We're losing bar customers because we have no keg coupler for flat, A system kegs, the head that connects a keg to the gas and the beer line. I'd like one of our own, about 20,000 a year, at a factory cost of €28 or less. The keg's flange is 74.5 mm across and 6.5 to 7 mm thick. Its valve sits in a 35.7 mm bore and is a sprung rubber ring round a fixed centre disc that needs 25 mm clear. The ring has to go down 9 to 12 mm. It pushes back with about 300 N, or 500 N in all with gas at 3 bar. Both ports must be G1/2, and the hoses have a 6 mm bore.

Bar staff change kegs in a cold, wet cellar, often one-handed. Closing it on a 300 N keg should take no more than 150 N, and releasing it no more than 25 N even with the keg pushing at full force. Someone will also lean on the handle with 200 N. With the coupler disengaged the gas must be shut, and beer mustn't run back out of the line. It works at 3 bar and the walls must stand 7; the relief valve is on the gas panel. Keep it under 1 kg, 95 mm wide at the keg, 200 mm long and 190 mm high in any position, because kegs stand close together under shelves. It lives with beer and line cleaner, and staff must be able to strip it for cleaning with one spanner.

We're a small bar-fittings maker. We can pay for modest tooling, but each tool has to earn its money back in the first year, and one person puts these together at a bench.

# The design

**Holding on to the keg**

Gas tries to lift the coupler off. If the seal runs in a bore of 44.8 mm, 7 bar gives 0.7 × π × 22.4² = 1,100 N, and the flange is the only thing to hold. A clamp ring that closes round it would need its own hinge and clasp, within 95 mm of width and in cold hands. I choose a U-shaped slot that slides on from the side. It is 75 mm wide and 7.3 mm high, and its closed end centres the coupler over the valve. The lips are 4 mm thick and 70 mm apart, so they reach 2.25 mm under the flange. The base comes out at 82 mm wide.

**Pushing 300 N with a cold hand**

The ring valve needs a hollow probe that travels down through the body. A screw would give the force easily, but it takes several turns and two hands. A lever does it in one push. Its hinge stands over the gas branch and the grip points the other way, which uses the length on both sides of the probe.

The drive arm is 22 mm. At 15 mm the hinge boss, 6 mm in radius, would run into the 21.4 mm probe. At 40 mm, with the hand 108 mm out, a 300 N keg would need 111 N before any friction. With 22 mm it needs 300 × 22/108 = 61 N. The lever swings 37° and moves the probe 13.5 mm. Two lugs cast inside the fork sit in cross slots in the probe, so they push it down, lift it and keep it from turning. They also slide along the slots to take up the lever's arc.

Leaning on the grip with 200 N must not go on into the keg valve. Just past the latched position a bridge in the fork lands on a spur of the body. That contact is 1.2 × 9 mm and 42 mm from the hinge: 200 × 108/42 = 514 N, or 48 MPa.

**Holding it down, and letting go**

With 500 N on the probe, the latch 41 mm from the hinge carries 500 × 22/41 = 268 N for as long as the keg is on. A hook moulded on the trigger would be the cheapest latch, but nylon and its pin would creep under that load. So the trigger only moves a steel bolt, which slides along the lever and shoots 2.4 mm under a square tooth on the body's latch post. The bolt bears on the lever's bridge and on a rib in the grip. After its rounded edge, 2.1 × 8 mm is left in contact, at about 16 MPa. Because the faces are square to the load, it cannot cam out. Squeezing the trigger draws the bolt 0.7 mm clear of the post. With the lever up, the same bolt rests on a ramp at the top of the post and props it.

The price is friction, which I come back to below.

**Gas outside, beer inside**

The G1/2 thread at the probe's top sets its diameter. The probe goes in from below, thread first, so the thread must be no larger than the shank. The shank is therefore 21.4 mm and runs in two 21 × 2 mm O-rings. Their grooves are 24.8 mm in diameter, which squeezes the rings 15%.

Gas enters between the rings. A separate shut-off valve would add pieces, so the probe does the job. Raised, its full shank fills the lower ring and the gas is shut. Over roughly the last 6 mm of the stroke, two flutes 1.5 mm deep pass under that ring and let gas into the bell. The wall left at the flutes is 1.2 mm; at 7 bar its hoop stress is 0.7 × 8/1.2 = 5 MPa.

The nose is 30 mm outside and 26 mm inside, which clears the centre disc. Its widest bead is 33 mm, leaving 1.35 mm all round for gas. An EPDM base seal rides in a groove on the nose with its foot 1.5 mm ahead of the tip, so it reaches the flange before the valve opens. Then the nose slides on through it, and near the bottom a collar on the probe presses it down.

In the beer way a 10 mm acetal ball lies on a 60° cone and stops the line from draining. A duckbill in the gas port keeps beer out of the gas line, and its flange is also the gasket. The beer hose leaves through an elbow: a straight tail would end at about 162 mm with the lever up, and the hose would still have to bend below 190 mm.

**What each piece is made of, and how**

The body, probe, lever, hinge pin, gas tail and elbow with its flange are stainless 304, for strength and against beer and line cleaner. Cutting the body from solid would start from a block of 103 × 82 × 104 mm, nearly 7 kg. At €28 that is out, so body and lever are investment cast, and only the fits are machined. The body's bore, grooves and seal seat are turned in one chucking to keep them in line. The lever's grip is hollow, open underneath, with walls of about 1.7 mm, which saves mass.

The probe's 39.6 mm collar is nearly twice its shank, so it is turned from a forged blank rather than bar, then milled and polished. The bolt is pressed and sintered to one profile. The trigger is moulded in glass-filled nylon, the hinge clip and ball retainer in polypropylene; none of these holds the keg's push. The trigger pin is acetal, staked in place. The hinge pin, gas tail and elbow flange are turned from bar, and the elbow is bent tube, TIG welded into its flange at both faces so that beer finds no crevice. The union nuts are nickel-plated brass, because stainless nuts would tend to gall on stainless threads. O-rings, ball and duckbill are bought.

**At the bench**

The O-rings go into the body, then the probe from below, then the base seal over its nose. The bolt, spring and trigger go into the lever, and the trigger pin is staked. The fork slides over the probe, the hinge pin goes in and its clip snaps on. Then come the ball, retainer, washer, welded elbow and nut, and last the duckbill, gas tail and nut. Each coupler is leak tested at 3 bar, raised and latched.

**Against the brief**

- Keg fit: met. The slot has 0.5 mm of play in width and 0.3 mm or more in height. Raised, the seal's foot stands 1.5 mm above the slot's roof.
- Valve travel: met at nominal size. Latched, the tip is 9.7 to 10.5 mm below the flange's top, depending on flange thickness and how it sits in the slot. Play at the lugs, bolt and hinge pin can take off another 0.3 mm; at the stop the tip is about 1 mm deeper. Latched, as little as 0.4 mm is left over the 9 mm needed, and the tolerances from slot to probe tip still have to be added up against it.
- Ports and hoses: met, with G1/2 on both and 7 mm barbs for the 6 mm hose.
- Closing force: 61 N from leverage for the keg alone. The base seal's cushion adds up to 100 N at the probe, or 20 N at the hand, so about 120 N estimated with friction, against 150 N. To be tested.
- One-handed use: provided for, as the hand on the grip also squeezes the trigger; to be tried with cold, wet hands.
- Releasing force: missed at full push. Friction of 0.3 on both faces of the bolt gives 161 N at 9.5 mm from the trigger's pivot, so 34 N at the fingers, 45 mm out, plus the spring. I expect 25 to 45 N for kegs pushing 300 to 500 N. Pressing the lever down first brings it to about 9 N. The faces stay square, so that the latch cannot cam out, but before the coupler is sold they need a low-friction lining that brings 0.3 down to about 0.1, and the trigger to about 20 N with the spring. At 0.14 the trigger would already take 25 N, so the lining's friction and wear both have to be tested in beer and line cleaner, and it adds to the cost. The model does not have this lining yet.
- 200 N on the handle: met at the stop, with 48 MPa, and in the fork, with about 100 MPa if the probe is blocked; cast 304 yields at about 200 MPa. Not met at the two lugs: a blocked probe puts 200 × 108/22 = 980 N on them. On 3 mm of slot each, that is a Hertz pressure of about 920 MPa, and a keg's 500 N alone gives about 660 MPa; both dent soft 304. They need flat shoes to spread the load, not drawn so far, and the slots are then to be tested.
- Gas shut when raised, beer held in the line: provided for by the lower ring and the ball; to be tested. The base seal's hub is barely squeezed on the probe. It carries the seal down and does not seal there.
- 7 bar: met by the walls, with about 5 MPa at the flutes against a yield of about 200 MPa; the joints are to be tested.
- Size: met, at 82 mm wide, about 180 mm long and 169 mm high with the lever up.
- Mass: an estimated 0.9 kg against 1 kg; the first castings have to be weighed.
- Beer and line cleaner: 304, EPDM and polypropylene suit both. For the acetal ball and silicone duckbill it isn't shown; they have to be soaked in the cleaner the bars use.
- Stripping with one spanner: met for the beer and gas ways. Both nuts are 25.4 mm across flats, and the clip and retainer pull off. To allow that, the retainer's barbs have sloping backs, so it holds less firmly than a square ledge would. The trigger and bolt stay in the lever on their staked pin and have to be rinsed there. That point is open: either you accept rinsing, or the pin must become a removable one.
- €28: not costed. The castings, the sintered bolt, the moulded pieces and the staked pin serve it. Nor is it shown that each tool pays for itself in the first year; both need quotes for pieces and tools at 20,000 a year before release.

design.py (build123d, millimetres) builds the pieces and their assembly, and ends with product, the parts list, where each made piece names the folder of its shop programs. Its other words: bodies: what moves as one, the first standing still; joins: how the copies of a body hold; joints: a tree, each at 0 in the pose drawn; after: joints that move first; holds_by: the pair that keeps a setting, or hand, or load; stops: copies that meet at the end of a range; loops: pins that close a linkage; springs: their two ends; order: each copy with the way it comes from, and how far; show: about six seconds of the product at work; stands: false if it is held, hung or bolted down; mounted: what a wall, door or bench holds; along: threaded on before the wire is fixed; yearly: how many are made in a year; spec: the ratings, loads, sizes and flows of such a product.

FILE: design.py
"""Keg coupler for the flat A system keg fitting, with a trigger lever."""
import math

from build123d import *


# Both ports: pipe thread G1/2 (ISO 228)
THREAD_D, THREAD_CORE, THREAD_PITCH = 20.955, 18.63, 1.814

# Base: the slot takes the 74.5 mm flange of an A system keg valve
RIM_R, RIM_END, RIM_H, RIM_DRAFT = 41, 18, 14, 2.5
SLOT_R, LIP_R, LIP_H = 37.5, 35, 4  # for a flange 6.5 to 7 thick
PLATE_R, PLATE_Z, PLATE_TOP = 38.5, 11.3, 15.3
GUSSET_W = 4.5

# Bell and neck
BELL_R, BELL_Z, NECK_R, NECK_Z = 29, 23.5, 14, 43
BAND_R, BAND_Z, NECK_TOP = 14.5, 61, 70
BORE_R = 10.75  # guides the probe
CUP_R, CUP_Z = 22.4, 26.9  # bore for the base seal; the step at its end stops the raised seal
ROOM_R, ROOM_Z = 20.3, 31  # room for the probe's collar, under a 45 degree roof
RING_BORE, RING_CORD, RING_ZS = 21, 2, (43.5, 66)  # O-rings
GROOVE_R, GROOVE_W = 12.4, 2.7  # their grooves
GALLERY_R, GALLERY_Z, GALLERY_W = 11.75, 50.5, 8  # gas gallery between them

# Gas branch, measured along its own axis
GAS_Z, GAS_ANGLE, BRANCH_R, BRANCH_THREAD, BRANCH_END = 45.5, 20, 9.25, 43.5, 62
VALVE_BORE, VALVE_DEPTH, GAS_HOLE = 14, 40, 5  # room for the duckbill

# Hinge
HINGE_X, HINGE_Z, HINGE_D, BOSS_R, WEB_W = 21, 85, 6, 6, 8
PIN_HALF = 19
PIN_HEAD, PIN_NECK_R, PIN_PLAY = 1.2, 2.4, 0.1  # necks for the clip

# Lever: x runs from the hinge, against the grip. The latch holds it down and is its detent when raised; between, the O-rings' grip on the probe holds it.
TILT = 3
RAISED, LATCHED, LOWEST = 30, -7, -9.5
FORK_IN, FORK_OUT, EYE_R, ARM_H, FORK_ROOT, GRIP_END = 12, 16, 5, 6.8, 46.5, 117
GRIP_WALL, ROOF_Z = 1.7, 5.3  # hollow of the grip
LUG_AT, LUG_R, LUG_TOP, LUG_Y = 22, 6.5, 3.7, 7.3  # drive lugs: a wide arc below presses the probe down, a small one above lifts it
PIVOT_AT, PIVOT_HEAD = 54.5, 6.8
PIVOT_D = 6  # shank of the trigger pin
GRIP = [(42, 12, 5.5), (54, 14, 8.5), (67, 16.2, 13.5), (81, 17.3, 18.5), (98, 18, 22), (120, 18.5, 23.5)]  # place, half width, top
LABEL_AT, LABEL_L, LABEL_W = 94, 30, 25
BRIDGE_AT, BRIDGE_T, BRIDGE_Z, TAIL_RIB_AT = 42.6, 2.6, -10.3, 62  # the latch bears down on a bridge in the fork and up on a rib in the grip

# Latch post: its back is an arc about the hinge
POST_R, POST_W, POST_TOP, POST_IN, RAMP_Z, STEM_X, STEM_IN = 42.2, 9, 104, -13.4, 99.5, -17.4, -11.8
SPUR = 1.2  # width on which the lever's bridge lands

# Latch: a steel bolt that slides along the lever under the post's square tooth, so that no plastic bears the keg's push. x and z run from the trigger's pivot.
LATCH_W, LATCH_NOSE = 8, 3.4
LATCH_TOP, LATCH_BOTTOM, LATCH_TAIL, LATCH_PLAY = 5, -5.5, -11.5, 0.2
KNOB_Z, KNOB_R = -9.5, 2  # by which the trigger moves it

# Trigger: x and z run from its pivot, in the lever's directions
ENGAGED, ON_RAMP, SQUEEZED, TRIGGER_WALL = -15, -11.3, 4, 2  # swing and wall
TRIGGER = [(-62, 15.8, -21.5), (-46, 15.3, -22), (-30, 14.3, -20.3), (-14, 12.4, -16.3), (-4, 11.7, -15.3), (8, 11.7, -15.3)]  # place, half width, bottom
TRIGGER_TOP, TRIGGER_TAIL, TRIGGER_FRONT, GUARD_Z = 10, -58.5, 6, -21
NOTCH_Z, RIB_TIP = -7.3, (6.1, -8.3)  # the latch passes through the front wall, above its rib
SPRING_AT, SPRING_D, SPRING_WIRE, SPRING_Z, SPRING_FITTED, SPRING_FREE = 25, 9, 0.9, -16, 28, 42  # return spring
PEG_D, PEG_H = 6, 12  # guides of the spring

# Probe: z runs from its tip
TIP_Z, PROBE_L, PROBE_R, THREAD_L, RELIEF_W, BAND_L = 3.5, 121, 10.7, 8.8, 2.8, 14.5
NOSE_R, NOSE_BORE_R, NOSE_DEPTH, BEAD_R, BEAD_H = 15, 13, 17, 16.5, 1  # enters the 35.7 mm keg valve; its bead lifts the base seal
HUB_R, HUB_H = 14.75, 1.8  # groove for the seal's hub, whose upper flank drives the seal onto the keg before the nose opens it
COLLAR_R, COLLAR_Z, COLLAR_H = 19.8, 16.2, 2  # presses the base seal over the keg's face
PORT_D, PORT_R, PORTS = 2, 17.7, 8  # gas holes in the collar
FLUTE_Z, FLUTE_DEPTH, FLUTE_D, FLUTE_ARC = 42.7, 1.5, 4, 16  # two flutes let the gas under the lower O-ring once the seal is down; the shank keeps the ring in its groove
FLAT_Y, FLAT_W = 7, LUG_R + LUG_TOP + 0.3  # drive slots
WAIST_R, WAIST_Z, WAIST_L, WAIST_RAMP = 10.3, 73.5, 14.5, 1.2  # sinks the slots' edges below the O-rings' bore, so that they pass uncut
WIDE_BORE, WIDE_DEPTH, BEER_BORE, BEER_DEPTH = 16, 70, 11, 94  # beer way
SEAT_D, SEAT_ANGLE, CHAMBER_D, CHAMBER_Z, BALL_D, BALL_LIFT = 8, 30, 14, 102.5, 10, 7  # check valve: the ball lies on the cone, above its throat
MOUTH_D, SNAP_DEPTH, SNAP_H, RETAINER_H, LEG_W = 13.3, 7, 0.3, 2, 2.4  # the ball retainer snaps in under the chamber's mouth; about 10 N pull it out for cleaning

# Base seal: z runs from its foot. Gas presses its lip on the bell and its foot on the keg.
SEAL_Z, SEAL_R, FOOT_R = 2, 21.8, 20.6
SEAL_H, SEAL_WALL, SEAL_LIP_R, SEAL_GRIP = 14, 1.6, 22.7, 0.25  # sleeve, lip and hub: the hub drives with 15 N, the lip drags with 1 N
FOOT_IN, FOOT_H, CUSHION_H = 18, 5.5, 7.8  # latched on a keg, the collar bends the cushion down by 0.9 to 1.4 after all play, and presses the foot with 45 to 100 N
PASS_R, PASS_W, PASSES = 17.3, 5, 6  # notches through hub and cushion

# Nuts and hose tails
NUT_AF, NUT_L, NUT_R, NUT_HOLE = 25.4, 14.5, 12.6, 16.5
NUT_WALL, FLANGE_D, FLANGE_H, GASKET_H, GASKET_SQUEEZE, WASHER_HOLE = 2, 18.4, 1.5, 2.5, 0.5, 11  # inside the nuts
TUBE_D, TUBE_BORE, BARB_ROOT, BARB_L, BARB_LAND, BARBS = 7, 4.4, 6, 3.4, 1, 4
TAIL_L, ELBOW_H, ELBOW_L, ELBOW_R = 24.5, 28, 33.5, 17
BILL_R, BILL_L, BILL_WALL, BILL_SLIT = 5, 17, 1, 0.01  # duckbill gas valve: its lips touch along a knife cut, drawn as a hairline

# Hinge clip: z runs from the pin
CLIP_W, CLIP_H, CLIP_LEG, CLIP_STRAP = 9.6, 16, 10.5, 1.6
CLIP_THROAT = 4.4  # snaps over the pin's neck, and pulls off with about 35 N

BASE = (Align.CENTER, Align.CENTER, Align.MIN)
GAS = Location((0, 0, GAS_Z), (0, 90 - GAS_ANGLE, 0))
HINGE = Location((HINGE_X, 0, HINGE_Z))
LEVER = HINGE * Rot(0, TILT, 0)
PIVOT = LEVER * Pos(-PIVOT_AT, 0, 0)
LUG = (LEVER * Pos(-LUG_AT, 0, 0)).position
FLAT_Z = LUG.Z - TIP_Z - (LUG_R - LUG_TOP) / 2
SEAT_SLOPE = math.tan(math.radians(SEAT_ANGLE))
SEAT_Z = CHAMBER_Z - (CHAMBER_D - SEAT_D) / 2 / SEAT_SLOPE
POINT = math.tan(math.radians(20))  # of a 140 degree drill
BALL_Z = CHAMBER_Z - CHAMBER_D / 2 / SEAT_SLOPE + BALL_D / 2 / math.sin(math.radians(SEAT_ANGLE))
TAIL_Z = GASKET_H - GASKET_SQUEEZE
SPIGOT_H = FLANGE_H + NUT_WALL
SEAL_SLIDE = TIP_Z + COLLAR_Z - SEAL_Z - CUSHION_H
CHIN = (-math.sqrt((POST_R + 0.5) ** 2 - BRIDGE_Z**2), BRIDGE_Z)  # the bridge's lower front edge, which passes the post's back
BRIDGE_BACK = -BRIDGE_AT - BRIDGE_T


def polar(r, angle):
    return r * math.cos(math.radians(angle)), r * math.sin(math.radians(angle))


def on_post(point, lever):
    """Where a point (x, z) of the lever lies beside the post, at this angle of the lever."""
    p = (HINGE * Rot(0, TILT + lever, 0) * Pos(point[0], 0, point[1])).position
    return p.X, p.Z


def latch_travel(trigger):
    return KNOB_Z * math.tan(math.radians(trigger))


def probe_lift(lever):
    return (HINGE * Rot(0, TILT + lever, 0) * Pos(-LUG_AT, 0, 0)).position.Z - LUG.Z


def revolved(points, rounds=()):
    """A profile of (r, z) points about Z; rounds: (point, radius)."""
    with BuildPart() as solid:
        with BuildSketch(Plane.XZ) as profile:
            Polygon(*points, align=None)
            for point, radius in rounds:
                fillet(profile.vertices().sort_by_distance(point)[0], radius)
        revolve(axis=Axis.Z)
    return solid.part


def slab(points, width, rounds=(), edge=0):
    """A profile of (x, z) points, extruded to both sides; edge rounds the two side faces."""
    with BuildPart() as solid:
        with BuildSketch(Plane.XZ) as profile:
            Polygon(*points, align=None)
            for point, radius in rounds:
                fillet(profile.vertices().sort_by_distance(point)[0], radius)
        extrude(amount=width / 2, both=True)
        if edge:
            fillet(solid.faces().filter_by(Axis.Y).edges(), edge)
    return solid.part


def u_shape(r, z0, z1, end=PLATE_R + 1, draft=0):
    """Half round at the back, with straight sides toward the gas branch."""
    with BuildPart() as solid:
        with BuildSketch(Plane.XY.offset(z0)):
            Circle(r)
            Rectangle(2 * r, 2 * r, align=(Align.MIN, Align.CENTER))
        extrude(amount=z1 - z0, taper=draft)
        split(bisect_by=Plane.YZ.offset(end), keep=Keep.BOTTOM)
    return solid.part


def hood(rows, rim, crown, corner, draft=0):
    """A loft along X through crowned sections (x, half width, z of the crown) that are open at z = rim."""
    with BuildPart() as solid:
        for x, half, z in rows:
            edge = (half - abs(z - rim) * math.tan(math.radians(draft)), z - math.copysign(crown, z - rim))
            with BuildSketch(Plane.YZ.offset(x)) as section:
                with BuildLine():
                    Polyline((-edge[0], edge[1]), (-half, rim), (half, rim), edge)
                    ThreePointArc(edge, (0, z), (-edge[0], edge[1]))
                make_face()
                fillet([v for v in section.vertices() if abs(v.Y - rim) > 1], corner)
        loft()
    return solid.part


def post():
    """The latch post: a ramp that props the raised lever, a curved back, a square tooth and a spur that stops the lever."""
    face = LATCH_NOSE + 0.03
    tip, root = (on_post((x, face), LATCHED) for x in (-math.sqrt(POST_R**2 - face**2), STEM_X - HINGE_X - 0.3))
    back = [(HINGE_X - math.sqrt(POST_R**2 - (z - HINGE_Z) ** 2), z) for z in (tip[1], (tip[1] + RAMP_Z) / 2, RAMP_Z)]
    spur, seat = (on_post((CHIN[0] + x, BRIDGE_Z), LOWEST) for x in (-SPUR, 1))
    with BuildPart() as solid:
        with BuildSketch(Plane.XZ) as profile:
            with BuildLine():
                ThreePointArc(*back)
                Polyline(back[-1], (POST_IN - 1, POST_TOP), (POST_IN, POST_TOP - 0.4), (POST_IN, HINGE_Z), (STEM_IN, HINGE_Z - 6), (STEM_IN, BAND_Z - 3), (spur[0], spur[1] - 1),
                         spur, seat, (STEM_X, seat[1] + 0.8), (STEM_X, root[1] - 0.6), root, back[0])
            make_face()
            fillet(profile.vertices().sort_by_distance(back[-1])[0], 8)
        extrude(amount=POST_W / 2, both=True)
        fillet([e for e in solid.faces().filter_by(Axis.Y).edges() if e.center().Z > HINGE_Z + 2 or e.length > 4], 0.7)
    return solid.part


def base():
    """The hooking rim and the plate, whose top rises toward the bell."""
    with BuildPart() as solid:
        add(u_shape(RIM_R, 0, PLATE_TOP + 5, RIM_END, RIM_DRAFT))
        with Locations((0, 0, PLATE_Z)):
            Cylinder(PLATE_R, PLATE_TOP, align=BASE)
        fall = (PLATE_TOP - RIM_H) / (RIM_R - BELL_R)
        add(revolved([(0, 0), (RIM_R + 6, 0), (RIM_R + 6, RIM_H - 6 * fall), (BELL_R - 3, PLATE_TOP + 3 * fall), (0, PLATE_TOP + 3 * fall)]), mode=Mode.INTERSECT)
        fillet([e for e in solid.edges() if (e @ 0.5).Z > RIM_H - 0.5 and math.hypot((e @ 0.5).X, (e @ 0.5).Y) > PLATE_R - 1 and abs((e % 0.5).Z) < 0.5], 1.8)
        fillet(solid.edges().group_by(Axis.Z)[0], 0.6)
    return solid.part


def body_outside():
    """The body before its bores and its slot."""
    slope = math.tan(math.radians(GAS_ANGLE))
    web_x = HINGE_X + BOSS_R - 1
    web_z = GAS_Z + web_x * slope + BRANCH_R * math.hypot(1, slope) - 1.2
    with BuildPart() as body:
        add(revolved([(0, PLATE_Z), (BELL_R, PLATE_Z), (BELL_R, BELL_Z), (NECK_R, NECK_Z), (NECK_R, BAND_Z), (BAND_R, BAND_Z + 0.5), (BAND_R, NECK_TOP), (0, NECK_TOP)],
                     [((BELL_R, BELL_Z), 5), ((NECK_R, NECK_Z), 6), ((BAND_R, NECK_TOP), 1.5)]))
        with Locations(GAS):
            Cylinder(BRANCH_R, BRANCH_THREAD, align=BASE)
        fillet([e for e in body.edges(Select.NEW) if e.geom_type == GeomType.BSPLINE], 3.5)
        with Locations(GAS):
            add(revolved([(0, BRANCH_THREAD - 1.2), (BRANCH_R, BRANCH_THREAD - 1.2), *thread_end(BRANCH_THREAD, BRANCH_END), (0, BRANCH_END)]))
        add(base())
        fillet([e for e in body.edges().filter_by(GeomType.CIRCLE) if abs(e.radius - BELL_R) < 0.01 and abs(e.center().Z - PLATE_TOP) < 0.01], 3)
        add(slab([(BELL_R - 5, RIM_H - 2), (PLATE_R - 0.6, RIM_H - 2), (PLATE_R - 1.3, RIM_H + 0.8), (BELL_R - 4, BELL_Z + 4.2)], GUSSET_W, edge=0.8))
        add(u_shape(LIP_R, 0, PLATE_Z), mode=Mode.SUBTRACT)
        add(slab([(BORE_R + 1, GAS_Z + 8), (web_x + 6, web_z - 2), (web_x + 6, web_z + 6 * slope), (web_x, web_z), (web_x, HINGE_Z),
                  (BAND_R + 1.3, HINGE_Z), (BAND_R + 1.3, NECK_TOP - 1), (BORE_R + 1, NECK_TOP - 1)], WEB_W, [((web_x, web_z), 4)], edge=1))
        with BuildPart():
            with Locations(HINGE):
                Cylinder(BOSS_R, 2 * FORK_IN - 0.6, rotation=(90, 0, 0))
            fillet(edges().filter_by(GeomType.CIRCLE), 0.8)
        add(post())
    return body.part


def thread_end(start, end):
    return [(THREAD_D / 2, start), (THREAD_D / 2, end - 1.2), (THREAD_D / 2 - 1.2, end)]


BODY_BORE = [(CUP_R + 0.6, PLATE_Z), (CUP_R, PLATE_Z + 1), (CUP_R, CUP_Z), (ROOM_R, CUP_Z), (ROOM_R, ROOM_Z), (BORE_R, ROOM_Z + ROOM_R - BORE_R), (BORE_R, NECK_TOP)]
BODY_GROOVES = [*((GROOVE_R, z, GROOVE_W) for z in RING_ZS), (GALLERY_R, GALLERY_Z, GALLERY_W)]


def make_body():
    with BuildPart() as body:
        add(body_outside())
        add(u_shape(SLOT_R, LIP_H, PLATE_Z), mode=Mode.SUBTRACT)
        add(revolved([(0, PLATE_Z), *BODY_BORE, (0, NECK_TOP)]), mode=Mode.SUBTRACT)
        for r, z, width in BODY_GROOVES:
            with Locations((0, 0, z)):
                Cylinder(r, width, mode=Mode.SUBTRACT)
        floor = BRANCH_END - VALVE_DEPTH
        with Locations(GAS):
            add(revolved([(0, 0), (GAS_HOLE / 2, 0), (GAS_HOLE / 2, floor - (VALVE_BORE - GAS_HOLE) / 2 * POINT),
                          (VALVE_BORE / 2, floor), (VALVE_BORE / 2, BRANCH_END), (0, BRANCH_END)]), mode=Mode.SUBTRACT)
        with Locations(HINGE):
            Cylinder(HINGE_D / 2, 2 * FORK_OUT, rotation=(90, 0, 0), mode=Mode.SUBTRACT)
    return body.part


def grip(inset):
    return hood([(-x, half - inset, top - inset) for x, half, top in GRIP], -10 - inset, 1, 2.2 - inset / 2)


def grip_end(inset):
    """All that lies ahead of the grip's end, which is curved both ways."""
    plan_r, side_r = 80 - inset, 55 - inset
    with BuildPart() as solid:
        with BuildSketch(Plane.XZ):
            with Locations((plan_r - side_r, 0)):
                Circle(side_r)
            split(bisect_by=Plane.YZ.offset(plan_r - side_r))
            Rectangle(plan_r - side_r, 2 * side_r, align=(Align.MIN, Align.CENTER))
            if inset:
                Rectangle(plan_r, side_r, align=(Align.MIN, Align.MAX))
        revolve(axis=Axis.Z)
        Box(GRIP_END, 3 * FORK_OUT, 60, align=(Align.MIN, Align.CENTER, Align.CENTER))
    return Pos(plan_r + inset - GRIP_END, 0, 0) * solid.part


def grip_room():
    """The hollow of the grip and the gap of the fork."""
    seat, tip = SPRING_Z + SPRING_FITTED, (Rot(0, SQUEEZED, 0) * Pos(-SPRING_AT - PEG_D / 2 + 0.7, 0, SPRING_Z + PEG_H)).position.Z
    with BuildPart() as room:
        add(grip(GRIP_WALL))
        add(grip_end(GRIP_WALL), mode=Mode.INTERSECT)
        fillet([e for e in room.edges() if e.center().X < 12 - GRIP_END and e.center().Z > 0 and e.bounding_box().max.X < 15 - GRIP_END], 0.8)
        split(bisect_by=Plane.YZ.offset(BRIDGE_BACK), keep=Keep.BOTTOM)
        add(slab([(BRIDGE_BACK, -12), (-70, -12), (-70, ROOF_Z), (BRIDGE_BACK, ROOF_Z)], 2 * FORK_IN))
        with BuildSketch():
            with Locations((-FORK_ROOT, 0)):
                RectangleRounded(2 * FORK_ROOT, 2 * FORK_IN, 6, align=(Align.MIN, Align.CENTER))
        extrude(amount=12, both=True)
        with BuildPart(mode=Mode.SUBTRACT):  # the spring's seat, a cross of ribs whose peg stops the squeezed trigger
            with Locations((-PIVOT_AT - SPRING_AT, 0, 0)):
                with PolarLocations(0, 2, angular_range=180):
                    Box(SPRING_D + 1, GRIP_WALL, 4 * seat)
                add(revolved([(0, tip), (PEG_D / 2 - 0.5, tip), (PEG_D / 2, tip + 1), (PEG_D / 2, seat), (SPRING_D, seat), (SPRING_D, 2 * seat), (0, 2 * seat)]), mode=Mode.INTERSECT)
        with Locations((-TAIL_RIB_AT, 0, LATCH_TOP + LATCH_PLAY / 2)):
            Box(BRIDGE_T, LATCH_W + 2, seat, align=BASE, mode=Mode.SUBTRACT)
    return room.part


BRIDGE_SOLE = [(POST_W / 2, BRIDGE_Z), (FORK_IN, 0.5 - ARM_H)]


def bridge():
    """It spans the fork behind the post, guides the latch in a channel, and lands on the post's spur with its chin."""
    floor, side = LATCH_BOTTOM - 0.04, LATCH_W / 2 + LATCH_PLAY
    half = [*BRIDGE_SOLE, (FORK_IN, floor + 3), (side, floor + 3), (side, floor)]
    with BuildPart() as solid:
        with BuildSketch(Plane.YZ.offset(BRIDGE_BACK)):
            Polygon(*half, *((-y, z) for y, z in half[::-1]), align=None)
        extrude(amount=BRIDGE_T)
        add(slab([(-BRIDGE_AT, BRIDGE_Z), CHIN, (-BRIDGE_AT, floor)], POST_W))
    return solid.part


def lever_casting():
    with BuildPart() as lever:
        add(grip(0))
        add(grip_end(0), mode=Mode.INTERSECT)
        fillet([e for e in lever.faces().filter_by(GeomType.TORUS).edges() + lever.faces().filter_by(GeomType.REVOLUTION).edges() if e.center().Z > -9], 1.2)
        with BuildPart(mode=Mode.SUBTRACT):  # shallow label field
            with BuildSketch(Plane((-LABEL_AT, 0, 0))):
                RectangleRounded(LABEL_L, LABEL_W, 4)
            extrude(amount=30)
            add(grip(0).moved(Pos(0, 0, -0.3)), mode=Mode.SUBTRACT)
        split(bisect_by=Plane.XY.offset(-ARM_H))
        add(slab([(EYE_R, EYE_R), (-EYE_R, EYE_R), (-FORK_ROOT, ARM_H), (-72, ARM_H), (-72, -ARM_H), (-FORK_ROOT, -ARM_H), (-EYE_R, -EYE_R), (EYE_R, -EYE_R)],
                 2 * FORK_OUT, [((EYE_R, EYE_R), 2.5), ((EYE_R, -EYE_R), EYE_R)], edge=0.5))
        add(grip_room(), mode=Mode.SUBTRACT)
        add(bridge())
        for y in (LUG_Y, -FORK_IN - 0.5):
            with BuildSketch(Plane.XZ.offset(y)), Locations((-LUG_AT, 0)):
                Circle(LUG_R)
                split(bisect_by=Plane.ZX, keep=Keep.BOTTOM)
                Circle(LUG_TOP)
            extrude(amount=FORK_IN + 0.5 - LUG_Y)
    return lever.part


def make_lever():
    with BuildPart() as lever:
        add(lever_casting())
        for x, d in ((0, HINGE_D), (-PIVOT_AT, PIVOT_D)):
            with Locations((x, 0, 0)):
                Cylinder(d / 2, 3 * FORK_OUT, rotation=(90, 0, 0), mode=Mode.SUBTRACT)
        with Locations([Location((-PIVOT_AT, side * FORK_OUT, 0), (-90 * side, 0, 0)) for side in (1, -1)]):
            CounterSinkHole(PIVOT_D / 2, PIVOT_HEAD / 2, 1, 90)
    return lever.part

def make_latch():
    """The trigger pin passes freely through its slot."""
    tip, (back, out) = PIVOT_AT - POST_R, (latch_travel(swing) for swing in (SQUEEZED, ENGAGED))
    step = tip - out - 0.6
    leg = [(-3.5, LATCH_BOTTOM), (-1.7, NOTCH_Z + 0.1), (-1.7, KNOB_Z), (1, KNOB_Z), (1, LATCH_BOTTOM - 0.8), (1.8, LATCH_BOTTOM)]
    with BuildPart() as latch:
        with BuildSketch(Plane.XZ) as profile:
            Polygon((LATCH_TAIL, LATCH_TOP), (LATCH_TAIL, 1), (LATCH_TAIL + 5, LATCH_BOTTOM), *leg, (tip, LATCH_BOTTOM), (tip, LATCH_NOSE), (step, LATCH_NOSE), (step - 1.7, LATCH_TOP), align=None)
            for corner, radius in (((tip, LATCH_BOTTOM), 0.8), ((tip, LATCH_NOSE), 0.3), ((LATCH_TAIL, LATCH_TOP), 0.5)):
                fillet(profile.vertices().sort_by_distance(corner)[0], radius)
            with Locations((0, KNOB_Z)):
                Circle(KNOB_R)
            with Locations((-(back + out) / 2, 0)):
                SlotCenterToCenter(out - back + 0.6, PIVOT_D + 0.3, mode=Mode.SUBTRACT)
        extrude(amount=LATCH_W / 2, both=True)
    return latch.part


def wedge(width, z, draft=1):
    """Drafted side faces that are this far apart at z."""
    with BuildPart() as solid:
        with BuildSketch(Plane.XY.offset(z + 15)):
            Rectangle(200, width + 30 * math.tan(math.radians(draft)))
        extrude(amount=-50, taper=draft)
    return solid.part


def trigger_rim():
    """The side view of the trigger's rim, from tail to front. Its front corner meets the lever's roof when it is let go."""
    corner = TRIGGER_FRONT - 0.5
    stop = (ROOF_Z + corner * math.sin(math.radians(ENGAGED))) / math.cos(math.radians(ENGAGED))
    return [(TRIGGER[0][0], TRIGGER_TOP), (-6, ROOF_Z - 0.3), (0, ROOF_Z - 0.3), (corner, stop), (TRIGGER_FRONT, 0)]


def trigger_tail(inset):
    """All that lies ahead of the trigger's tail, which is round and drafted."""
    r = 55 - inset
    return Pos(TRIGGER_TAIL + 55, 0, 0) * revolved([(0, -30), (r - 2.4, -30), (r + 1.2, 15), (0, 15)])


def latch_notch():
    """The latch's way through the trigger's front wall, and the front of the socket for its knob."""
    face = KNOB_R + LATCH_PLAY / 2
    with BuildPart() as room:
        add(slab([(0, KNOB_Z - 2.5), (face, KNOB_Z - 2.5), (face, NOTCH_Z), RIB_TIP, (40, RIB_TIP[1]), (40, TRIGGER_TOP), (0, TRIGGER_TOP)], 2 * LATCH_W))
        add(wedge(LATCH_W + 3 * LATCH_PLAY, KNOB_Z), mode=Mode.INTERSECT)
    return room.part


def trigger_room():
    """The trigger's hollow. Its front wall draws the latch back; a cross rib pushes it out."""
    w, face = TRIGGER_WALL, -KNOB_R - LATCH_PLAY / 2
    with BuildPart() as room:
        add(hood([(x, half - w, z + w) for x, half, z in TRIGGER], TRIGGER_TOP + 1, 1.2, 1.8, 1))
        add(trigger_tail(w), mode=Mode.INTERSECT)
        split(bisect_by=Plane((TRIGGER_FRONT - w - 0.6, 0, 0), z_dir=(1, 0, -0.14)), keep=Keep.BOTTOM)
        with BuildSketch(Plane((-SPRING_AT, 0, SPRING_Z))):  # the spring's seat
            Circle(SPRING_D / 2 + 0.5)
        extrude(amount=-4, taper=-5, mode=Mode.SUBTRACT)
        with BuildSketch(Plane((-0.2, 0, KNOB_Z - 2.1))):  # cores out the finger guard
            RectangleRounded(3.2, 16.5, 1)
        extrude(amount=-4.8, taper=4)
        add(slab([(face - 1.9, GUARD_Z), (face + 0.1, GUARD_Z), (face - 0.02, NOTCH_Z - 0.2), (face - 1.5, NOTCH_Z - 0.2)], 2 * FORK_IN), mode=Mode.SUBTRACT)
        add(latch_notch())
    return room.part


def trigger_outside():
    half = TRIGGER[-1][1] - 0.3
    rib = [(1.8, GUARD_Z + 1.5), (RIB_TIP[0] - 0.2, -12), RIB_TIP, (RIB_TIP[0], NOTCH_Z), (2.8, NOTCH_Z)]
    with BuildPart() as trigger:
        add(hood(TRIGGER, TRIGGER_TOP + 1, 1.5, 3.5, 1))
        add(trigger_tail(0), mode=Mode.INTERSECT)
        fillet([e for e in trigger.faces().filter_by(GeomType.CONE).edges() if e.center().Z < TRIGGER_TOP], 1.2)
        add(hood([(-7, half, TRIGGER[-1][2] + 1), (-3, half, GUARD_Z + 3.8), (-0.5, half, GUARD_Z + 0.7), (TRIGGER_FRONT - 1.5, half, GUARD_Z)], 0, 3.5, 2.5, 1))  # finger guard
        add(slab([(TRIGGER[0][0], -30), (TRIGGER_FRONT - 5.5, -30), *trigger_rim()[::-1]], 40), mode=Mode.INTERSECT)
        with BuildPart():
            add(slab(rib, LATCH_W))
            add(wedge(5, KNOB_Z), mode=Mode.INTERSECT)
    return trigger.part


def make_trigger():
    with BuildPart() as trigger:
        add(trigger_outside())
        add(trigger_room(), mode=Mode.SUBTRACT)
        with BuildSketch(Plane((-SPRING_AT, 0, SPRING_Z))):  # cross-shaped peg for the spring
            Rectangle(PEG_D - 1, 1.7)
            Rectangle(1.7, PEG_D + 0.6)
        extrude(amount=PEG_H, taper=1)
        Cylinder(PIVOT_D / 2 + 0.1, 2 * FORK_OUT, rotation=(90, 0, 0), mode=Mode.SUBTRACT)
    return trigger.part


PROBE_NOSE = [(BEAD_R - 0.3, 0), (BEAD_R, 0.3), (BEAD_R, BEAD_H), (HUB_R, BEAD_H), (HUB_R, BEAD_H + HUB_H), (NOSE_R, BEAD_H + HUB_H + 0.6), (NOSE_R, COLLAR_Z),
              (COLLAR_R - 0.3, COLLAR_Z), (COLLAR_R, COLLAR_Z + 0.3)]
PROBE_SHANK = [(COLLAR_R, COLLAR_Z + COLLAR_H - 1), (COLLAR_R - 1, COLLAR_Z + COLLAR_H), (NOSE_R, COLLAR_Z + COLLAR_H), (PROBE_R, COLLAR_Z + COLLAR_H + NOSE_R - PROBE_R),
               (PROBE_R, WAIST_Z), (WAIST_R, WAIST_Z + WAIST_RAMP), (WAIST_R, WAIST_Z + WAIST_L - WAIST_RAMP), (PROBE_R, WAIST_Z + WAIST_L),
               (PROBE_R, PROBE_L - BAND_L - 0.4), (THREAD_D / 2 - 0.1, PROBE_L - BAND_L), (THREAD_D / 2 - 0.1, PROBE_L - THREAD_L - RELIEF_W)]
PROBE_THREAD = [(THREAD_CORE / 2 - 0.1, PROBE_L - THREAD_L - RELIEF_W), (THREAD_CORE / 2 - 0.1, PROBE_L - THREAD_L), *thread_end(PROBE_L - THREAD_L, PROBE_L)]
PROBE_CHAMBER = [(MOUTH_D / 2 + 0.3, PROBE_L), (MOUTH_D / 2, PROBE_L - 0.6), (MOUTH_D / 2, PROBE_L - SNAP_DEPTH + (CHAMBER_D - MOUTH_D) / 2), (CHAMBER_D / 2, PROBE_L - SNAP_DEPTH),
                 (CHAMBER_D / 2, CHAMBER_Z), (SEAT_D / 2, SEAT_Z)]
PROBE_MOUTH = [(NOSE_BORE_R + 0.4, 0), (NOSE_BORE_R, 0.4), (NOSE_BORE_R, NOSE_DEPTH), (WIDE_BORE / 2, NOSE_DEPTH + NOSE_BORE_R - WIDE_BORE / 2)]
FLUTE_Y = PROBE_R - FLUTE_DEPTH + FLUTE_D / 2 + FLUTE_ARC  # centre of a flute's arc


def make_probe():
    drilled = [(SEAT_D / 2, BEER_DEPTH + (BEER_BORE - SEAT_D) / 2 * POINT), (BEER_BORE / 2, BEER_DEPTH), (BEER_BORE / 2, WIDE_DEPTH + (WIDE_BORE - BEER_BORE) / 2 * POINT), (WIDE_BORE / 2, WIDE_DEPTH)]
    with BuildPart() as probe:
        add(revolved([*PROBE_NOSE, *PROBE_SHANK, *PROBE_THREAD, *PROBE_CHAMBER, *drilled, *PROBE_MOUTH[::-1]]))
        with Locations((0, 0, FLAT_Z)), GridLocations(0, 2 * (FLAT_Y + PROBE_R / 2), 1, 2):
            Box(3 * PROBE_R, PROBE_R, FLAT_W, mode=Mode.SUBTRACT)
        with Locations((0, 0, FLUTE_Z)), GridLocations(0, 2 * FLUTE_Y, 1, 2):
            Torus(FLUTE_ARC, FLUTE_D / 2, rotation=(0, 90, 0), mode=Mode.SUBTRACT)
        with Locations((0, 0, COLLAR_Z)), PolarLocations(PORT_R, PORTS):
            Cylinder(PORT_D / 2, COLLAR_H, align=BASE, mode=Mode.SUBTRACT)
    return probe.part


def make_base_seal():
    """Its hub sits in the groove of the nose until its foot is on the keg; then the nose slides through, and the collar comes down on the cushion."""
    inside, hub_r, hub_z = SEAL_R - SEAL_WALL, HUB_R - SEAL_GRIP, TIP_Z + BEAD_H - SEAL_Z
    foot = [(hub_r, hub_z + HUB_H), (hub_r, hub_z), (PASS_R - 0.1, hub_z), (FOOT_IN, 0), (FOOT_R, 0), (SEAL_R, SEAL_R - FOOT_R)]
    lip = [(SEAL_R, SEAL_H - 3), (SEAL_LIP_R, SEAL_H - 0.7), (SEAL_LIP_R, SEAL_H - 0.4), (SEAL_LIP_R - 0.4, SEAL_H), (SEAL_LIP_R - 1.4, SEAL_H), (inside, SEAL_H - 3)]
    cushion = [(inside, FOOT_H), (FOOT_IN + 0.1, CUSHION_H), (FOOT_IN - 0.8, CUSHION_H - 0.9), (FOOT_IN + 0.3, FOOT_H), (hub_r + 1.7, FOOT_H)]
    with BuildPart() as seal:
        add(revolved([*foot, *lip, *cushion], [((inside, FOOT_H), 0.2)]))
        for z, r in ((0, PASS_R), (FOOT_H + 0.2, inside - 0.2)):
            with BuildSketch(Plane.XY.offset(z)):
                with PolarLocations(NOSE_R, PASSES):
                    Rectangle(SEAL_R, PASS_W)
                Circle(r, mode=Mode.INTERSECT)
            extrude(amount=SEAL_H, mode=Mode.SUBTRACT)
    return seal.part


NUT_OUTSIDE = [(NUT_R - 0.4, 0), (NUT_R, -0.4), (NUT_R, -2.6), (NUT_AF * 0.58, -3.8), (NUT_AF * 0.58, 3 - NUT_L), (NUT_R, 1.8 - NUT_L), (NUT_R, 0.4 - NUT_L), (NUT_R - 0.4, -NUT_L)]
NUT_RELIEF_R = THREAD_D / 2 + 0.2


def make_nut():
    with BuildPart() as nut:
        with BuildSketch():
            RegularPolygon(NUT_AF / 2, 6, major_radius=False)
        extrude(amount=-NUT_L)
        add(revolved([(NUT_HOLE / 2, 0), *NUT_OUTSIDE, (THREAD_D / 2, -NUT_L), (THREAD_D / 2, -NUT_WALL - 3), (NUT_RELIEF_R, -NUT_WALL - 3), (NUT_RELIEF_R, -NUT_WALL), (NUT_HOLE / 2, -NUT_WALL)]),
            mode=Mode.INTERSECT)
    return nut.part


def barbs(end):
    """(r, z) from the last barb's crest to the tip of a hose tail."""
    tooth = [(TUBE_D / 2, -BARB_L), (BARB_ROOT / 2, -BARB_LAND), (BARB_ROOT / 2, 0)]
    return [(r, end - i * BARB_L + z) for i in reversed(range(BARBS)) for r, z in tooth]


FLANGE = [(FLANGE_D / 2, 0), (FLANGE_D / 2, FLANGE_H), (NUT_HOLE / 2 - 0.15, FLANGE_H), (NUT_HOLE / 2 - 0.15, SPIGOT_H - 0.3), (NUT_HOLE / 2 - 0.45, SPIGOT_H), (TUBE_D / 2 + 1, SPIGOT_H)]


def make_gas_tail():
    return revolved([(TUBE_BORE / 2, 0), *FLANGE, (TUBE_D / 2, SPIGOT_H + 1), *barbs(TAIL_L), (TUBE_BORE / 2, TAIL_L)])


def make_elbow_flange():
    return revolved([(TUBE_D / 2 + 0.05, 0), *FLANGE, (TUBE_D / 2 + 0.3, SPIGOT_H + 0.7), (TUBE_D / 2 + 0.05, SPIGOT_H + 0.7)])


def make_elbow():
    with BuildPart() as elbow:
        with BuildLine(Plane.XZ):
            FilletPolyline((0, 0), (0, ELBOW_H), (ELBOW_L, ELBOW_H), radius=ELBOW_R)
        with BuildSketch():
            Circle(TUBE_D / 2)
            Circle(TUBE_BORE / 2, mode=Mode.SUBTRACT)
        sweep()
        with Locations(Location((0, 0, ELBOW_H), (0, 90, 0))):
            add(revolved([*barbs(ELBOW_L), (TUBE_D, ELBOW_L), (TUBE_D, ELBOW_L - BARBS * BARB_L)]), mode=Mode.SUBTRACT)
    return elbow.part


def make_washer():
    with BuildPart() as washer:
        Cylinder(FLANGE_D / 2, GASKET_H, align=BASE)
        Hole(WASHER_HOLE / 2)
    return washer.part


def make_duckbill():
    with BuildPart() as valve:
        Cylinder(FLANGE_D / 2, GASKET_H, align=BASE)
        for wall, mode in ((0, Mode.ADD), (BILL_WALL, Mode.SUBTRACT)):
            lips = BILL_WALL - wall + BILL_SLIT / 2
            side = [(BILL_R + 1 - wall, GASKET_H), (BILL_R + 1 - wall, -1), (lips, 2.5 - BILL_L), (lips, -BILL_L)]
            with BuildPart(mode=mode):
                add(slab([*side, *((-x, z) for x, z in side[::-1])], 4 * BILL_R))
                Cylinder(BILL_R - wall, 3 * BILL_L, mode=Mode.INTERSECT)
    return valve.part


LEG_IN, LEG_OUT = BALL_D / 2 + 0.2, MOUTH_D / 2 - 0.1


def make_retainer():
    """A star whose peg keeps the ball out of the hose. Its three legs guide the ball, stand on the seat's cone and snap in. z runs from the probe's top."""
    peg, heel = BALL_Z + BALL_LIFT + BALL_D / 2 - PROBE_L, LEG_OUT - 0.15
    sole = CHAMBER_Z - PROBE_L - (CHAMBER_D / 2 - heel) / SEAT_SLOPE
    barb = [(LEG_OUT, SNAP_H + 0.1 - SNAP_DEPTH), (MOUTH_D / 2 + SNAP_H, -SNAP_DEPTH), (MOUTH_D / 2 + SNAP_H, -SNAP_DEPTH - 0.3), (LEG_OUT, -SNAP_DEPTH - 1.8)]
    with BuildPart() as retainer:
        with BuildSketch(Plane.XY.offset(-SNAP_DEPTH)):
            with PolarLocations(CHAMBER_D / 4, 3):
                Rectangle(CHAMBER_D / 2 + 1, LEG_W)
        extrude(amount=SNAP_DEPTH - sole, both=True, taper=0.6)
        add(revolved([(0, 0), (LEG_OUT - 0.1, 0), *barb, (heel, sole), (LEG_IN + 0.2, sole), (LEG_IN, -RETAINER_H), (0, -RETAINER_H)], [((LEG_IN, -RETAINER_H), 0.5)]), mode=Mode.INTERSECT)
        add(revolved([(0, peg), (0.9, peg), (1, -RETAINER_H), (0, -RETAINER_H)]))
    return retainer.part


PIN_END = [(HINGE_D / 2 - PIN_PLAY / 2, FORK_OUT), (PIN_NECK_R, FORK_OUT), (PIN_NECK_R, PIN_HALF - PIN_HEAD), (HINGE_D / 2 - PIN_PLAY / 2, PIN_HALF - PIN_HEAD),
           (HINGE_D / 2 - PIN_PLAY / 2, PIN_HALF - 0.3), (HINGE_D / 2 - 0.3, PIN_HALF), (0, PIN_HALF)]
PIVOT_END = [(PIVOT_D / 2 - 0.03, FORK_OUT - (PIVOT_HEAD - PIVOT_D) / 2 - 0.03), (PIVOT_HEAD / 2, FORK_OUT), (0, FORK_OUT)]


def make_hinge_pin():
    return revolved([*PIN_END, *((r, -z) for r, z in PIN_END[::-1])])


def make_trigger_pin():
    """One countersunk head is turned; the other is hot-staked after fitting."""
    return revolved([*PIVOT_END, *((r, -z) for r, z in PIVOT_END[::-1])])


def clip_jaws():
    """The room for one end of the pin: a keyhole that snaps on its neck, and a recess for its head."""
    with BuildPart() as room:
        for y, r, throat in ((FORK_OUT, PIN_NECK_R, CLIP_THROAT), (PIN_HALF - PIN_HEAD - 0.1, HINGE_D / 2 + 0.1, HINGE_D - 0.2)):
            with BuildSketch(Plane.XZ.offset(y)):
                Circle(r)
                Polygon((-throat / 2, 0), (-throat / 2, -2), (-4.2, -6), (4.2, -6), (throat / 2, -2), (throat / 2, 0), align=None)
            extrude(amount=PIN_HALF + 1 - y)
    return room.part


def make_hinge_clip():
    star = [(CLIP_W / 2, CLIP_H + 1), (CLIP_W / 2, 3.6), (10, 0.6), (5.4, -1.8), (5.2, -4.7)]
    outline = [*star, (0, -5.3), *((-x, z) for x, z in star[::-1])]
    with BuildPart() as clip:
        for x, draft in ((-10, 0.15), (0, 0), (10, 0.15)):
            inner, outer, ledge = FORK_OUT + 0.15 + draft, PIN_HALF - draft, EYE_R + 0.12 + draft
            leg = [(inner + 0.4, CLIP_LEG - 0.7 - draft), (inner + 1, CLIP_LEG - draft), (outer - 0.4, CLIP_LEG - draft), (outer, 5), (outer, -7), (inner, -7), (inner, ledge),
                   (inner - 1.2, ledge), (inner - 1.2, CLIP_LEG - 2 + draft)]  # the ledge lies on the fork and keeps the clip upright
            with BuildSketch(Plane.YZ.offset(x)):
                with BuildLine():
                    Polyline(*leg)
                    Polyline(*((-y, z) for y, z in leg))
                    for (y, z), top in ((leg[0], CLIP_H - draft), (leg[-1], CLIP_H - CLIP_STRAP + draft)):
                        ThreePointArc((y, z), (0, top), (-y, z))
                make_face()
        loft(ruled=True)
        add(slab(outline, 3 * PIN_HALF, [((s * x, z), r) for (x, z), r in zip(star[1:], (3, 0.9, 3, 0.7)) for s in (1, -1)]), mode=Mode.INTERSECT)
        add([clip_jaws(), clip_jaws().rotate(Axis.Z, 180)], mode=Mode.SUBTRACT)
    return clip.part


def make_spring():
    with BuildPart() as spring:
        Cylinder(SPRING_D / 2, SPRING_FITTED, align=BASE)
        Hole(SPRING_D / 2 - SPRING_WIRE)
    return spring.part


def make_o_ring():
    with BuildPart() as ring:
        Torus((RING_BORE + RING_CORD) / 2, RING_CORD / 2)
    return ring.part


def make_ball():
    with BuildPart() as ball:
        Sphere(BALL_D / 2)
    return ball.part


PROBE_TOP = Pos(0, 0, TIP_Z + PROBE_L)
GAS_END = GAS * Pos(0, 0, BRANCH_END)

if __name__ == "__main__":
    nut, o_ring = make_nut(), make_o_ring()
    assembly = Compound(children=[
        Location() * make_body(),  # Body-1
        *[Pos(0, 0, z) * o_ring for z in RING_ZS],  # O-ring
        Pos(0, 0, TIP_Z) * make_probe(),  # Probe-1
        Pos(0, 0, SEAL_Z) * make_base_seal(),  # Base seal-1
        LEVER * make_lever(),  # Lever-1
        PIVOT * make_latch(),  # Latch-1
        PIVOT * make_trigger(),  # Trigger-1
        PIVOT * Rot(90, 0, 0) * make_trigger_pin(),  # Trigger pin-1
        PIVOT * Pos(-SPRING_AT, 0, SPRING_Z) * make_spring(),  # Trigger spring-1
        HINGE * Rot(90, 0, 0) * make_hinge_pin(),  # Hinge pin-1
        LEVER * make_hinge_clip(),  # Hinge clip-1
        Pos(0, 0, TIP_Z + BALL_Z) * make_ball(),  # Check ball-1
        PROBE_TOP * make_retainer(),  # Ball retainer-1
        PROBE_TOP * Pos(0, 0, -GASKET_SQUEEZE / 2) * make_washer(),  # Beer washer-1
        PROBE_TOP * Pos(0, 0, TAIL_Z) * make_elbow_flange(),  # Elbow flange-1
        PROBE_TOP * Pos(0, 0, TAIL_Z) * make_elbow(),  # Beer elbow-1
        PROBE_TOP * Pos(0, 0, TAIL_Z + SPIGOT_H) * Rot(0, 0, 2) * nut,  # Union nut-1
        GAS_END * Pos(0, 0, -GASKET_SQUEEZE / 2) * make_duckbill(),  # Duckbill-1
        GAS_END * Pos(0, 0, TAIL_Z) * make_gas_tail(),  # Gas tail-1
        GAS_END * Pos(0, 0, TAIL_Z + SPIGOT_H) * Rot(0, 0, 30) * nut,  # Union nut-2
    ])

STEEL, SATIN = "stainless steel 304", "satin stainless steel"
X, Y, Z = [1, 0, 0], [0, 1, 0], [0, 0, 1]
GAS_WAY = list(GAS.z_axis.direction)


def made(folder, material, finish, **more):
    return {"folder": folder, "material": material, "finish": finish, **more}


def thread(male, start, end):
    return [{"male": male, "d": THREAD_D, "pitch": THREAD_PITCH, "from": list(start), "to": list(end)}]


def at(place, x=0, y=0, z=0):
    return list((place * Pos(x, y, z)).position)


def put(copy, way, travel):
    return {"put": [copy], "from": way, "travel": travel}


product = {
    "name": "Keg coupler, A system",
    "yearly": 20000,

    "pieces": {
        "Body": made("body", STEEL, SATIN, threads=thread(True, at(GAS, z=BRANCH_END), at(GAS, z=BRANCH_THREAD))),
        "Probe": made("probe", STEEL, "polished stainless steel", threads=thread(True, (0, 0, PROBE_L), (0, 0, PROBE_L - THREAD_L))),
        "Lever": made("lever", STEEL, "brushed stainless steel"),
        "Latch": made("latch", "sintered stainless steel", "stainless steel"),
        "Trigger": made("trigger", "PA6-GF30", "black plastic"),
        "Trigger pin": made("trigger_pin", "acetal (POM)", "black plastic", set=True),
        "Trigger spring": made("trigger_spring", STEEL, "stainless steel"),
        "Hinge pin": made("hinge_pin", STEEL, "stainless steel"),
        "Hinge clip": made("hinge_clip", "PP", "black plastic"),
        "Base seal": made("base_seal", "rubber EPDM", "black rubber"),
        "Ball retainer": made("ball_retainer", "PP", "white plastic"),
        "Beer washer": made("beer_washer", "rubber EPDM", "black rubber"),
        "Elbow flange": made("elbow_flange", STEEL, "polished stainless steel"),
        "Beer elbow": made("beer_elbow", STEEL, "polished stainless steel"),
        "Gas tail": made("gas_tail", STEEL, "polished stainless steel"),
        "Union nut": made("union_nut", "brass CW617N", "nickel", threads=thread(False, (0, 0, -NUT_L), (0, 0, -NUT_WALL - 3))),
        "O-ring": {"bought": f"ORING {RING_BORE}x{RING_CORD}", "material": "rubber EPDM"},
        "Check ball": {"bought": f"ground acetal ball {BALL_D} mm", "material": "acetal (POM)", "finish": "white plastic"},
        "Duckbill": {"bought": "duckbill check valve for G1/2 keg couplers, slit, normally shut", "material": "silicone", "finish": "white rubber"},
    },
    "bodies": {
        "body": ["Body-1"],
        "lever": ["Lever-1", "Trigger spring-1", "Trigger pin-1", "Hinge pin-1", "Hinge clip-1"],  # the hinge pin is free in lever and body alike
        "trigger": ["Trigger-1"],
        "latch": ["Latch-1"],
        "probe": ["Probe-1", "Ball retainer-1", "Beer washer-1", "Elbow flange-1", "Beer elbow-1", "Union nut-1"],
        "seal": ["Base seal-1"],
        "ball": ["Check ball-1"],
    },
    "joins": [
        ["Trigger pin-1", "Lever-1", "stake"],
        ["Hinge clip-1", "Hinge pin-1", "snap"],
        ["Ball retainer-1", "Probe-1", "snap"],
        ["Beer elbow-1", "Elbow flange-1", "weld"],  # TIG without filler, at both faces of the flange, so that beer wets no crevice
    ],
    "joints": [
        {"name": "lever", "type": "hinge", "on": "body", "moves": "lever", "at": at(HINGE), "axis": Y, "range": [LOWEST, RAISED], "holds_by": ["O-ring-2", "Probe-1"],
         "after": {"trigger": SQUEEZED}},  # squeezed only to unlatch; on the way down the post cams the latch back
        {"name": "probe", "type": "slide", "on": "body", "moves": "probe", "at": [0, 0, LUG.Z], "axis": Z, "range": [probe_lift(LOWEST), probe_lift(RAISED)]},
        {"name": "trigger", "type": "hinge", "on": "lever", "moves": "trigger", "at": at(PIVOT), "axis": Y, "range": [ENGAGED, SQUEEZED], "after": {"lever": LATCHED}},
        {"name": "latch", "type": "slide", "on": "lever", "moves": "latch", "at": at(PIVOT), "axis": list(LEVER.x_axis.direction), "range": [latch_travel(SQUEEZED), latch_travel(ENGAGED)],
         "after": {"lever": LATCHED}},
        {"name": "seal", "type": "slide", "on": "probe", "moves": "seal", "at": [0, 0, SEAL_Z], "axis": Z, "range": [0, SEAL_SLIDE],
         "holds_by": ["Base seal-1", "Probe-1"]},  # on a keg the collar goes further and bends the cushion
        {"name": "ball", "type": "slide", "on": "probe", "moves": "ball", "at": [0, 0, TIP_Z + BALL_Z], "axis": Z, "range": [0, BALL_LIFT], "holds_by": "load"},
    ],
    "loops": [
        {"between": ["probe", "lever"], "type": "slot", "at": list(LUG), "axis": Y, "along": X},
        {"between": ["trigger", "latch"], "type": "slot", "at": at(PIVOT, z=KNOB_Z), "axis": Y, "along": list(LEVER.z_axis.direction)},
    ],
    "stops": [
        {"joint": "lever", "at": RAISED, "between": ["Probe-1", "Body-1"]},
        {"joint": "lever", "at": LOWEST, "between": ["Lever-1", "Body-1"]},
        {"joint": "trigger", "at": ENGAGED, "between": ["Trigger-1", "Lever-1"]},
        {"joint": "trigger", "at": SQUEEZED, "between": ["Trigger-1", "Lever-1"]},
        {"joint": "seal", "at": 0, "between": ["Base seal-1", "Probe-1"]},
        {"joint": "seal", "at": SEAL_SLIDE, "between": ["Base seal-1", "Probe-1"]},
        {"joint": "ball", "at": 0, "between": ["Check ball-1", "Probe-1"]},
        {"joint": "ball", "at": BALL_LIFT, "between": ["Check ball-1", "Ball retainer-1"]},
    ],
    "springs": [{"copy": "Trigger spring-1", "from": ["trigger", at(PIVOT, -SPRING_AT, 0, SPRING_Z)], "to": ["lever", at(PIVOT, -SPRING_AT, 0, SPRING_Z + SPRING_FITTED)]}],
    "order": [
        {"put": ["Body-1"]},
        put("O-ring-1", [0, 0, -1], 50),  # both rings are folded to reach their grooves
        put("O-ring-2", Z, 45),
        put("Probe-1", [0, 0, -1], 130),
        put("Base seal-1", [0, 0, -1], 25),
        {"group": "handle", "steps": [{"put": ["Lever-1"]}, {"put": ["Latch-1"], "path": [list(-4 * LEVER.x_axis.direction), list(-25 * LEVER.z_axis.direction)]},
                                      put("Trigger spring-1", list(-LEVER.z_axis.direction), 30), put("Trigger-1", list(-LEVER.z_axis.direction), 30), put("Trigger pin-1", [0, -1, 0], 40)]},
        put("@handle", [-1, 0, 0], 70),  # with the trigger held against its spring
        put("Hinge pin-1", [0, -1, 0], 45),
        put("Hinge clip-1", list(LEVER.z_axis.direction), 25),
        put("Check ball-1", Z, 30),
        put("Ball retainer-1", Z, 25),
        put("Beer washer-1", Z, 10),
        {"group": "elbow", "steps": [{"put": ["Beer elbow-1"]}, put("Elbow flange-1", [0, 0, -1], 10)]},
        put("@elbow", Z, 15),
        {"put": ["Union nut-1"], "along": "Beer elbow-1"},
        put("Duckbill-1", GAS_WAY, 25),
        put("Gas tail-1", GAS_WAY, 15),
        put("Union nut-2", GAS_WAY, 45),
    ],
    "show": [
        {"move": {"trigger": SQUEEZED}, "seconds": 0.3},
        {"move": {"lever": RAISED}, "seconds": 1.2},
        {"move": {"trigger": ON_RAMP}, "seconds": 0.4},
        {"move": {"trigger": 0}, "seconds": 0.4},
        {"move": {"lever": LATCHED}, "seconds": 1.5},
        {"move": {"trigger": ENGAGED}, "seconds": 0.3},
        {"move": {"ball": BALL_LIFT}, "seconds": 0.5},
        {"move": {"ball": 0}, "seconds": 0.4},
        {"move": {"trigger": SQUEEZED}, "seconds": 0.4},
        {"move": {"lever": 0}, "seconds": 0.4},
        {"move": {"trigger": 0}, "seconds": 0.2},
    ],
    "stands": False,
    "mounted": ["Body-1"],  # hooked under the keg's flange
    "spec": {
        "size": [None, 2 * RIM_R, None],
        "grams": 900,
        "mates": [["Body-1", "G1/2"], ["Probe-1", "G1/2"]],
        "work": [{"drive": "lever", "by": "hand", "out": "probe", "travel": 13.5, "newtons": 500}],  # keg spring, seal and gas at 3 bar
        "loads": [{"in": "Body-1", "bar": 7}, {"in": "Probe-1", "bar": 7}, {"joint": "lever", "newtons": 200}],
        "flows": [
            {"of": "CO2", "bar": 3, "in": at(GAS_END, z=-BILL_L - 5), "out": [(NOSE_R + PASS_R) / 2, 0, SEAL_Z + 3], "open": {"lever": LATCHED}, "shut": {"lever": RAISED}, "bore": 1.5},
            {"of": "beer", "bar": 3, "in": [0, 0, TIP_Z + 14], "out": at(PROBE_TOP, ELBOW_L - 2, 0, TAIL_Z + ELBOW_H), "open": {"ball": BALL_LIFT}, "shut": {"ball": 0}, "bore": 4},
        ],
    },
}
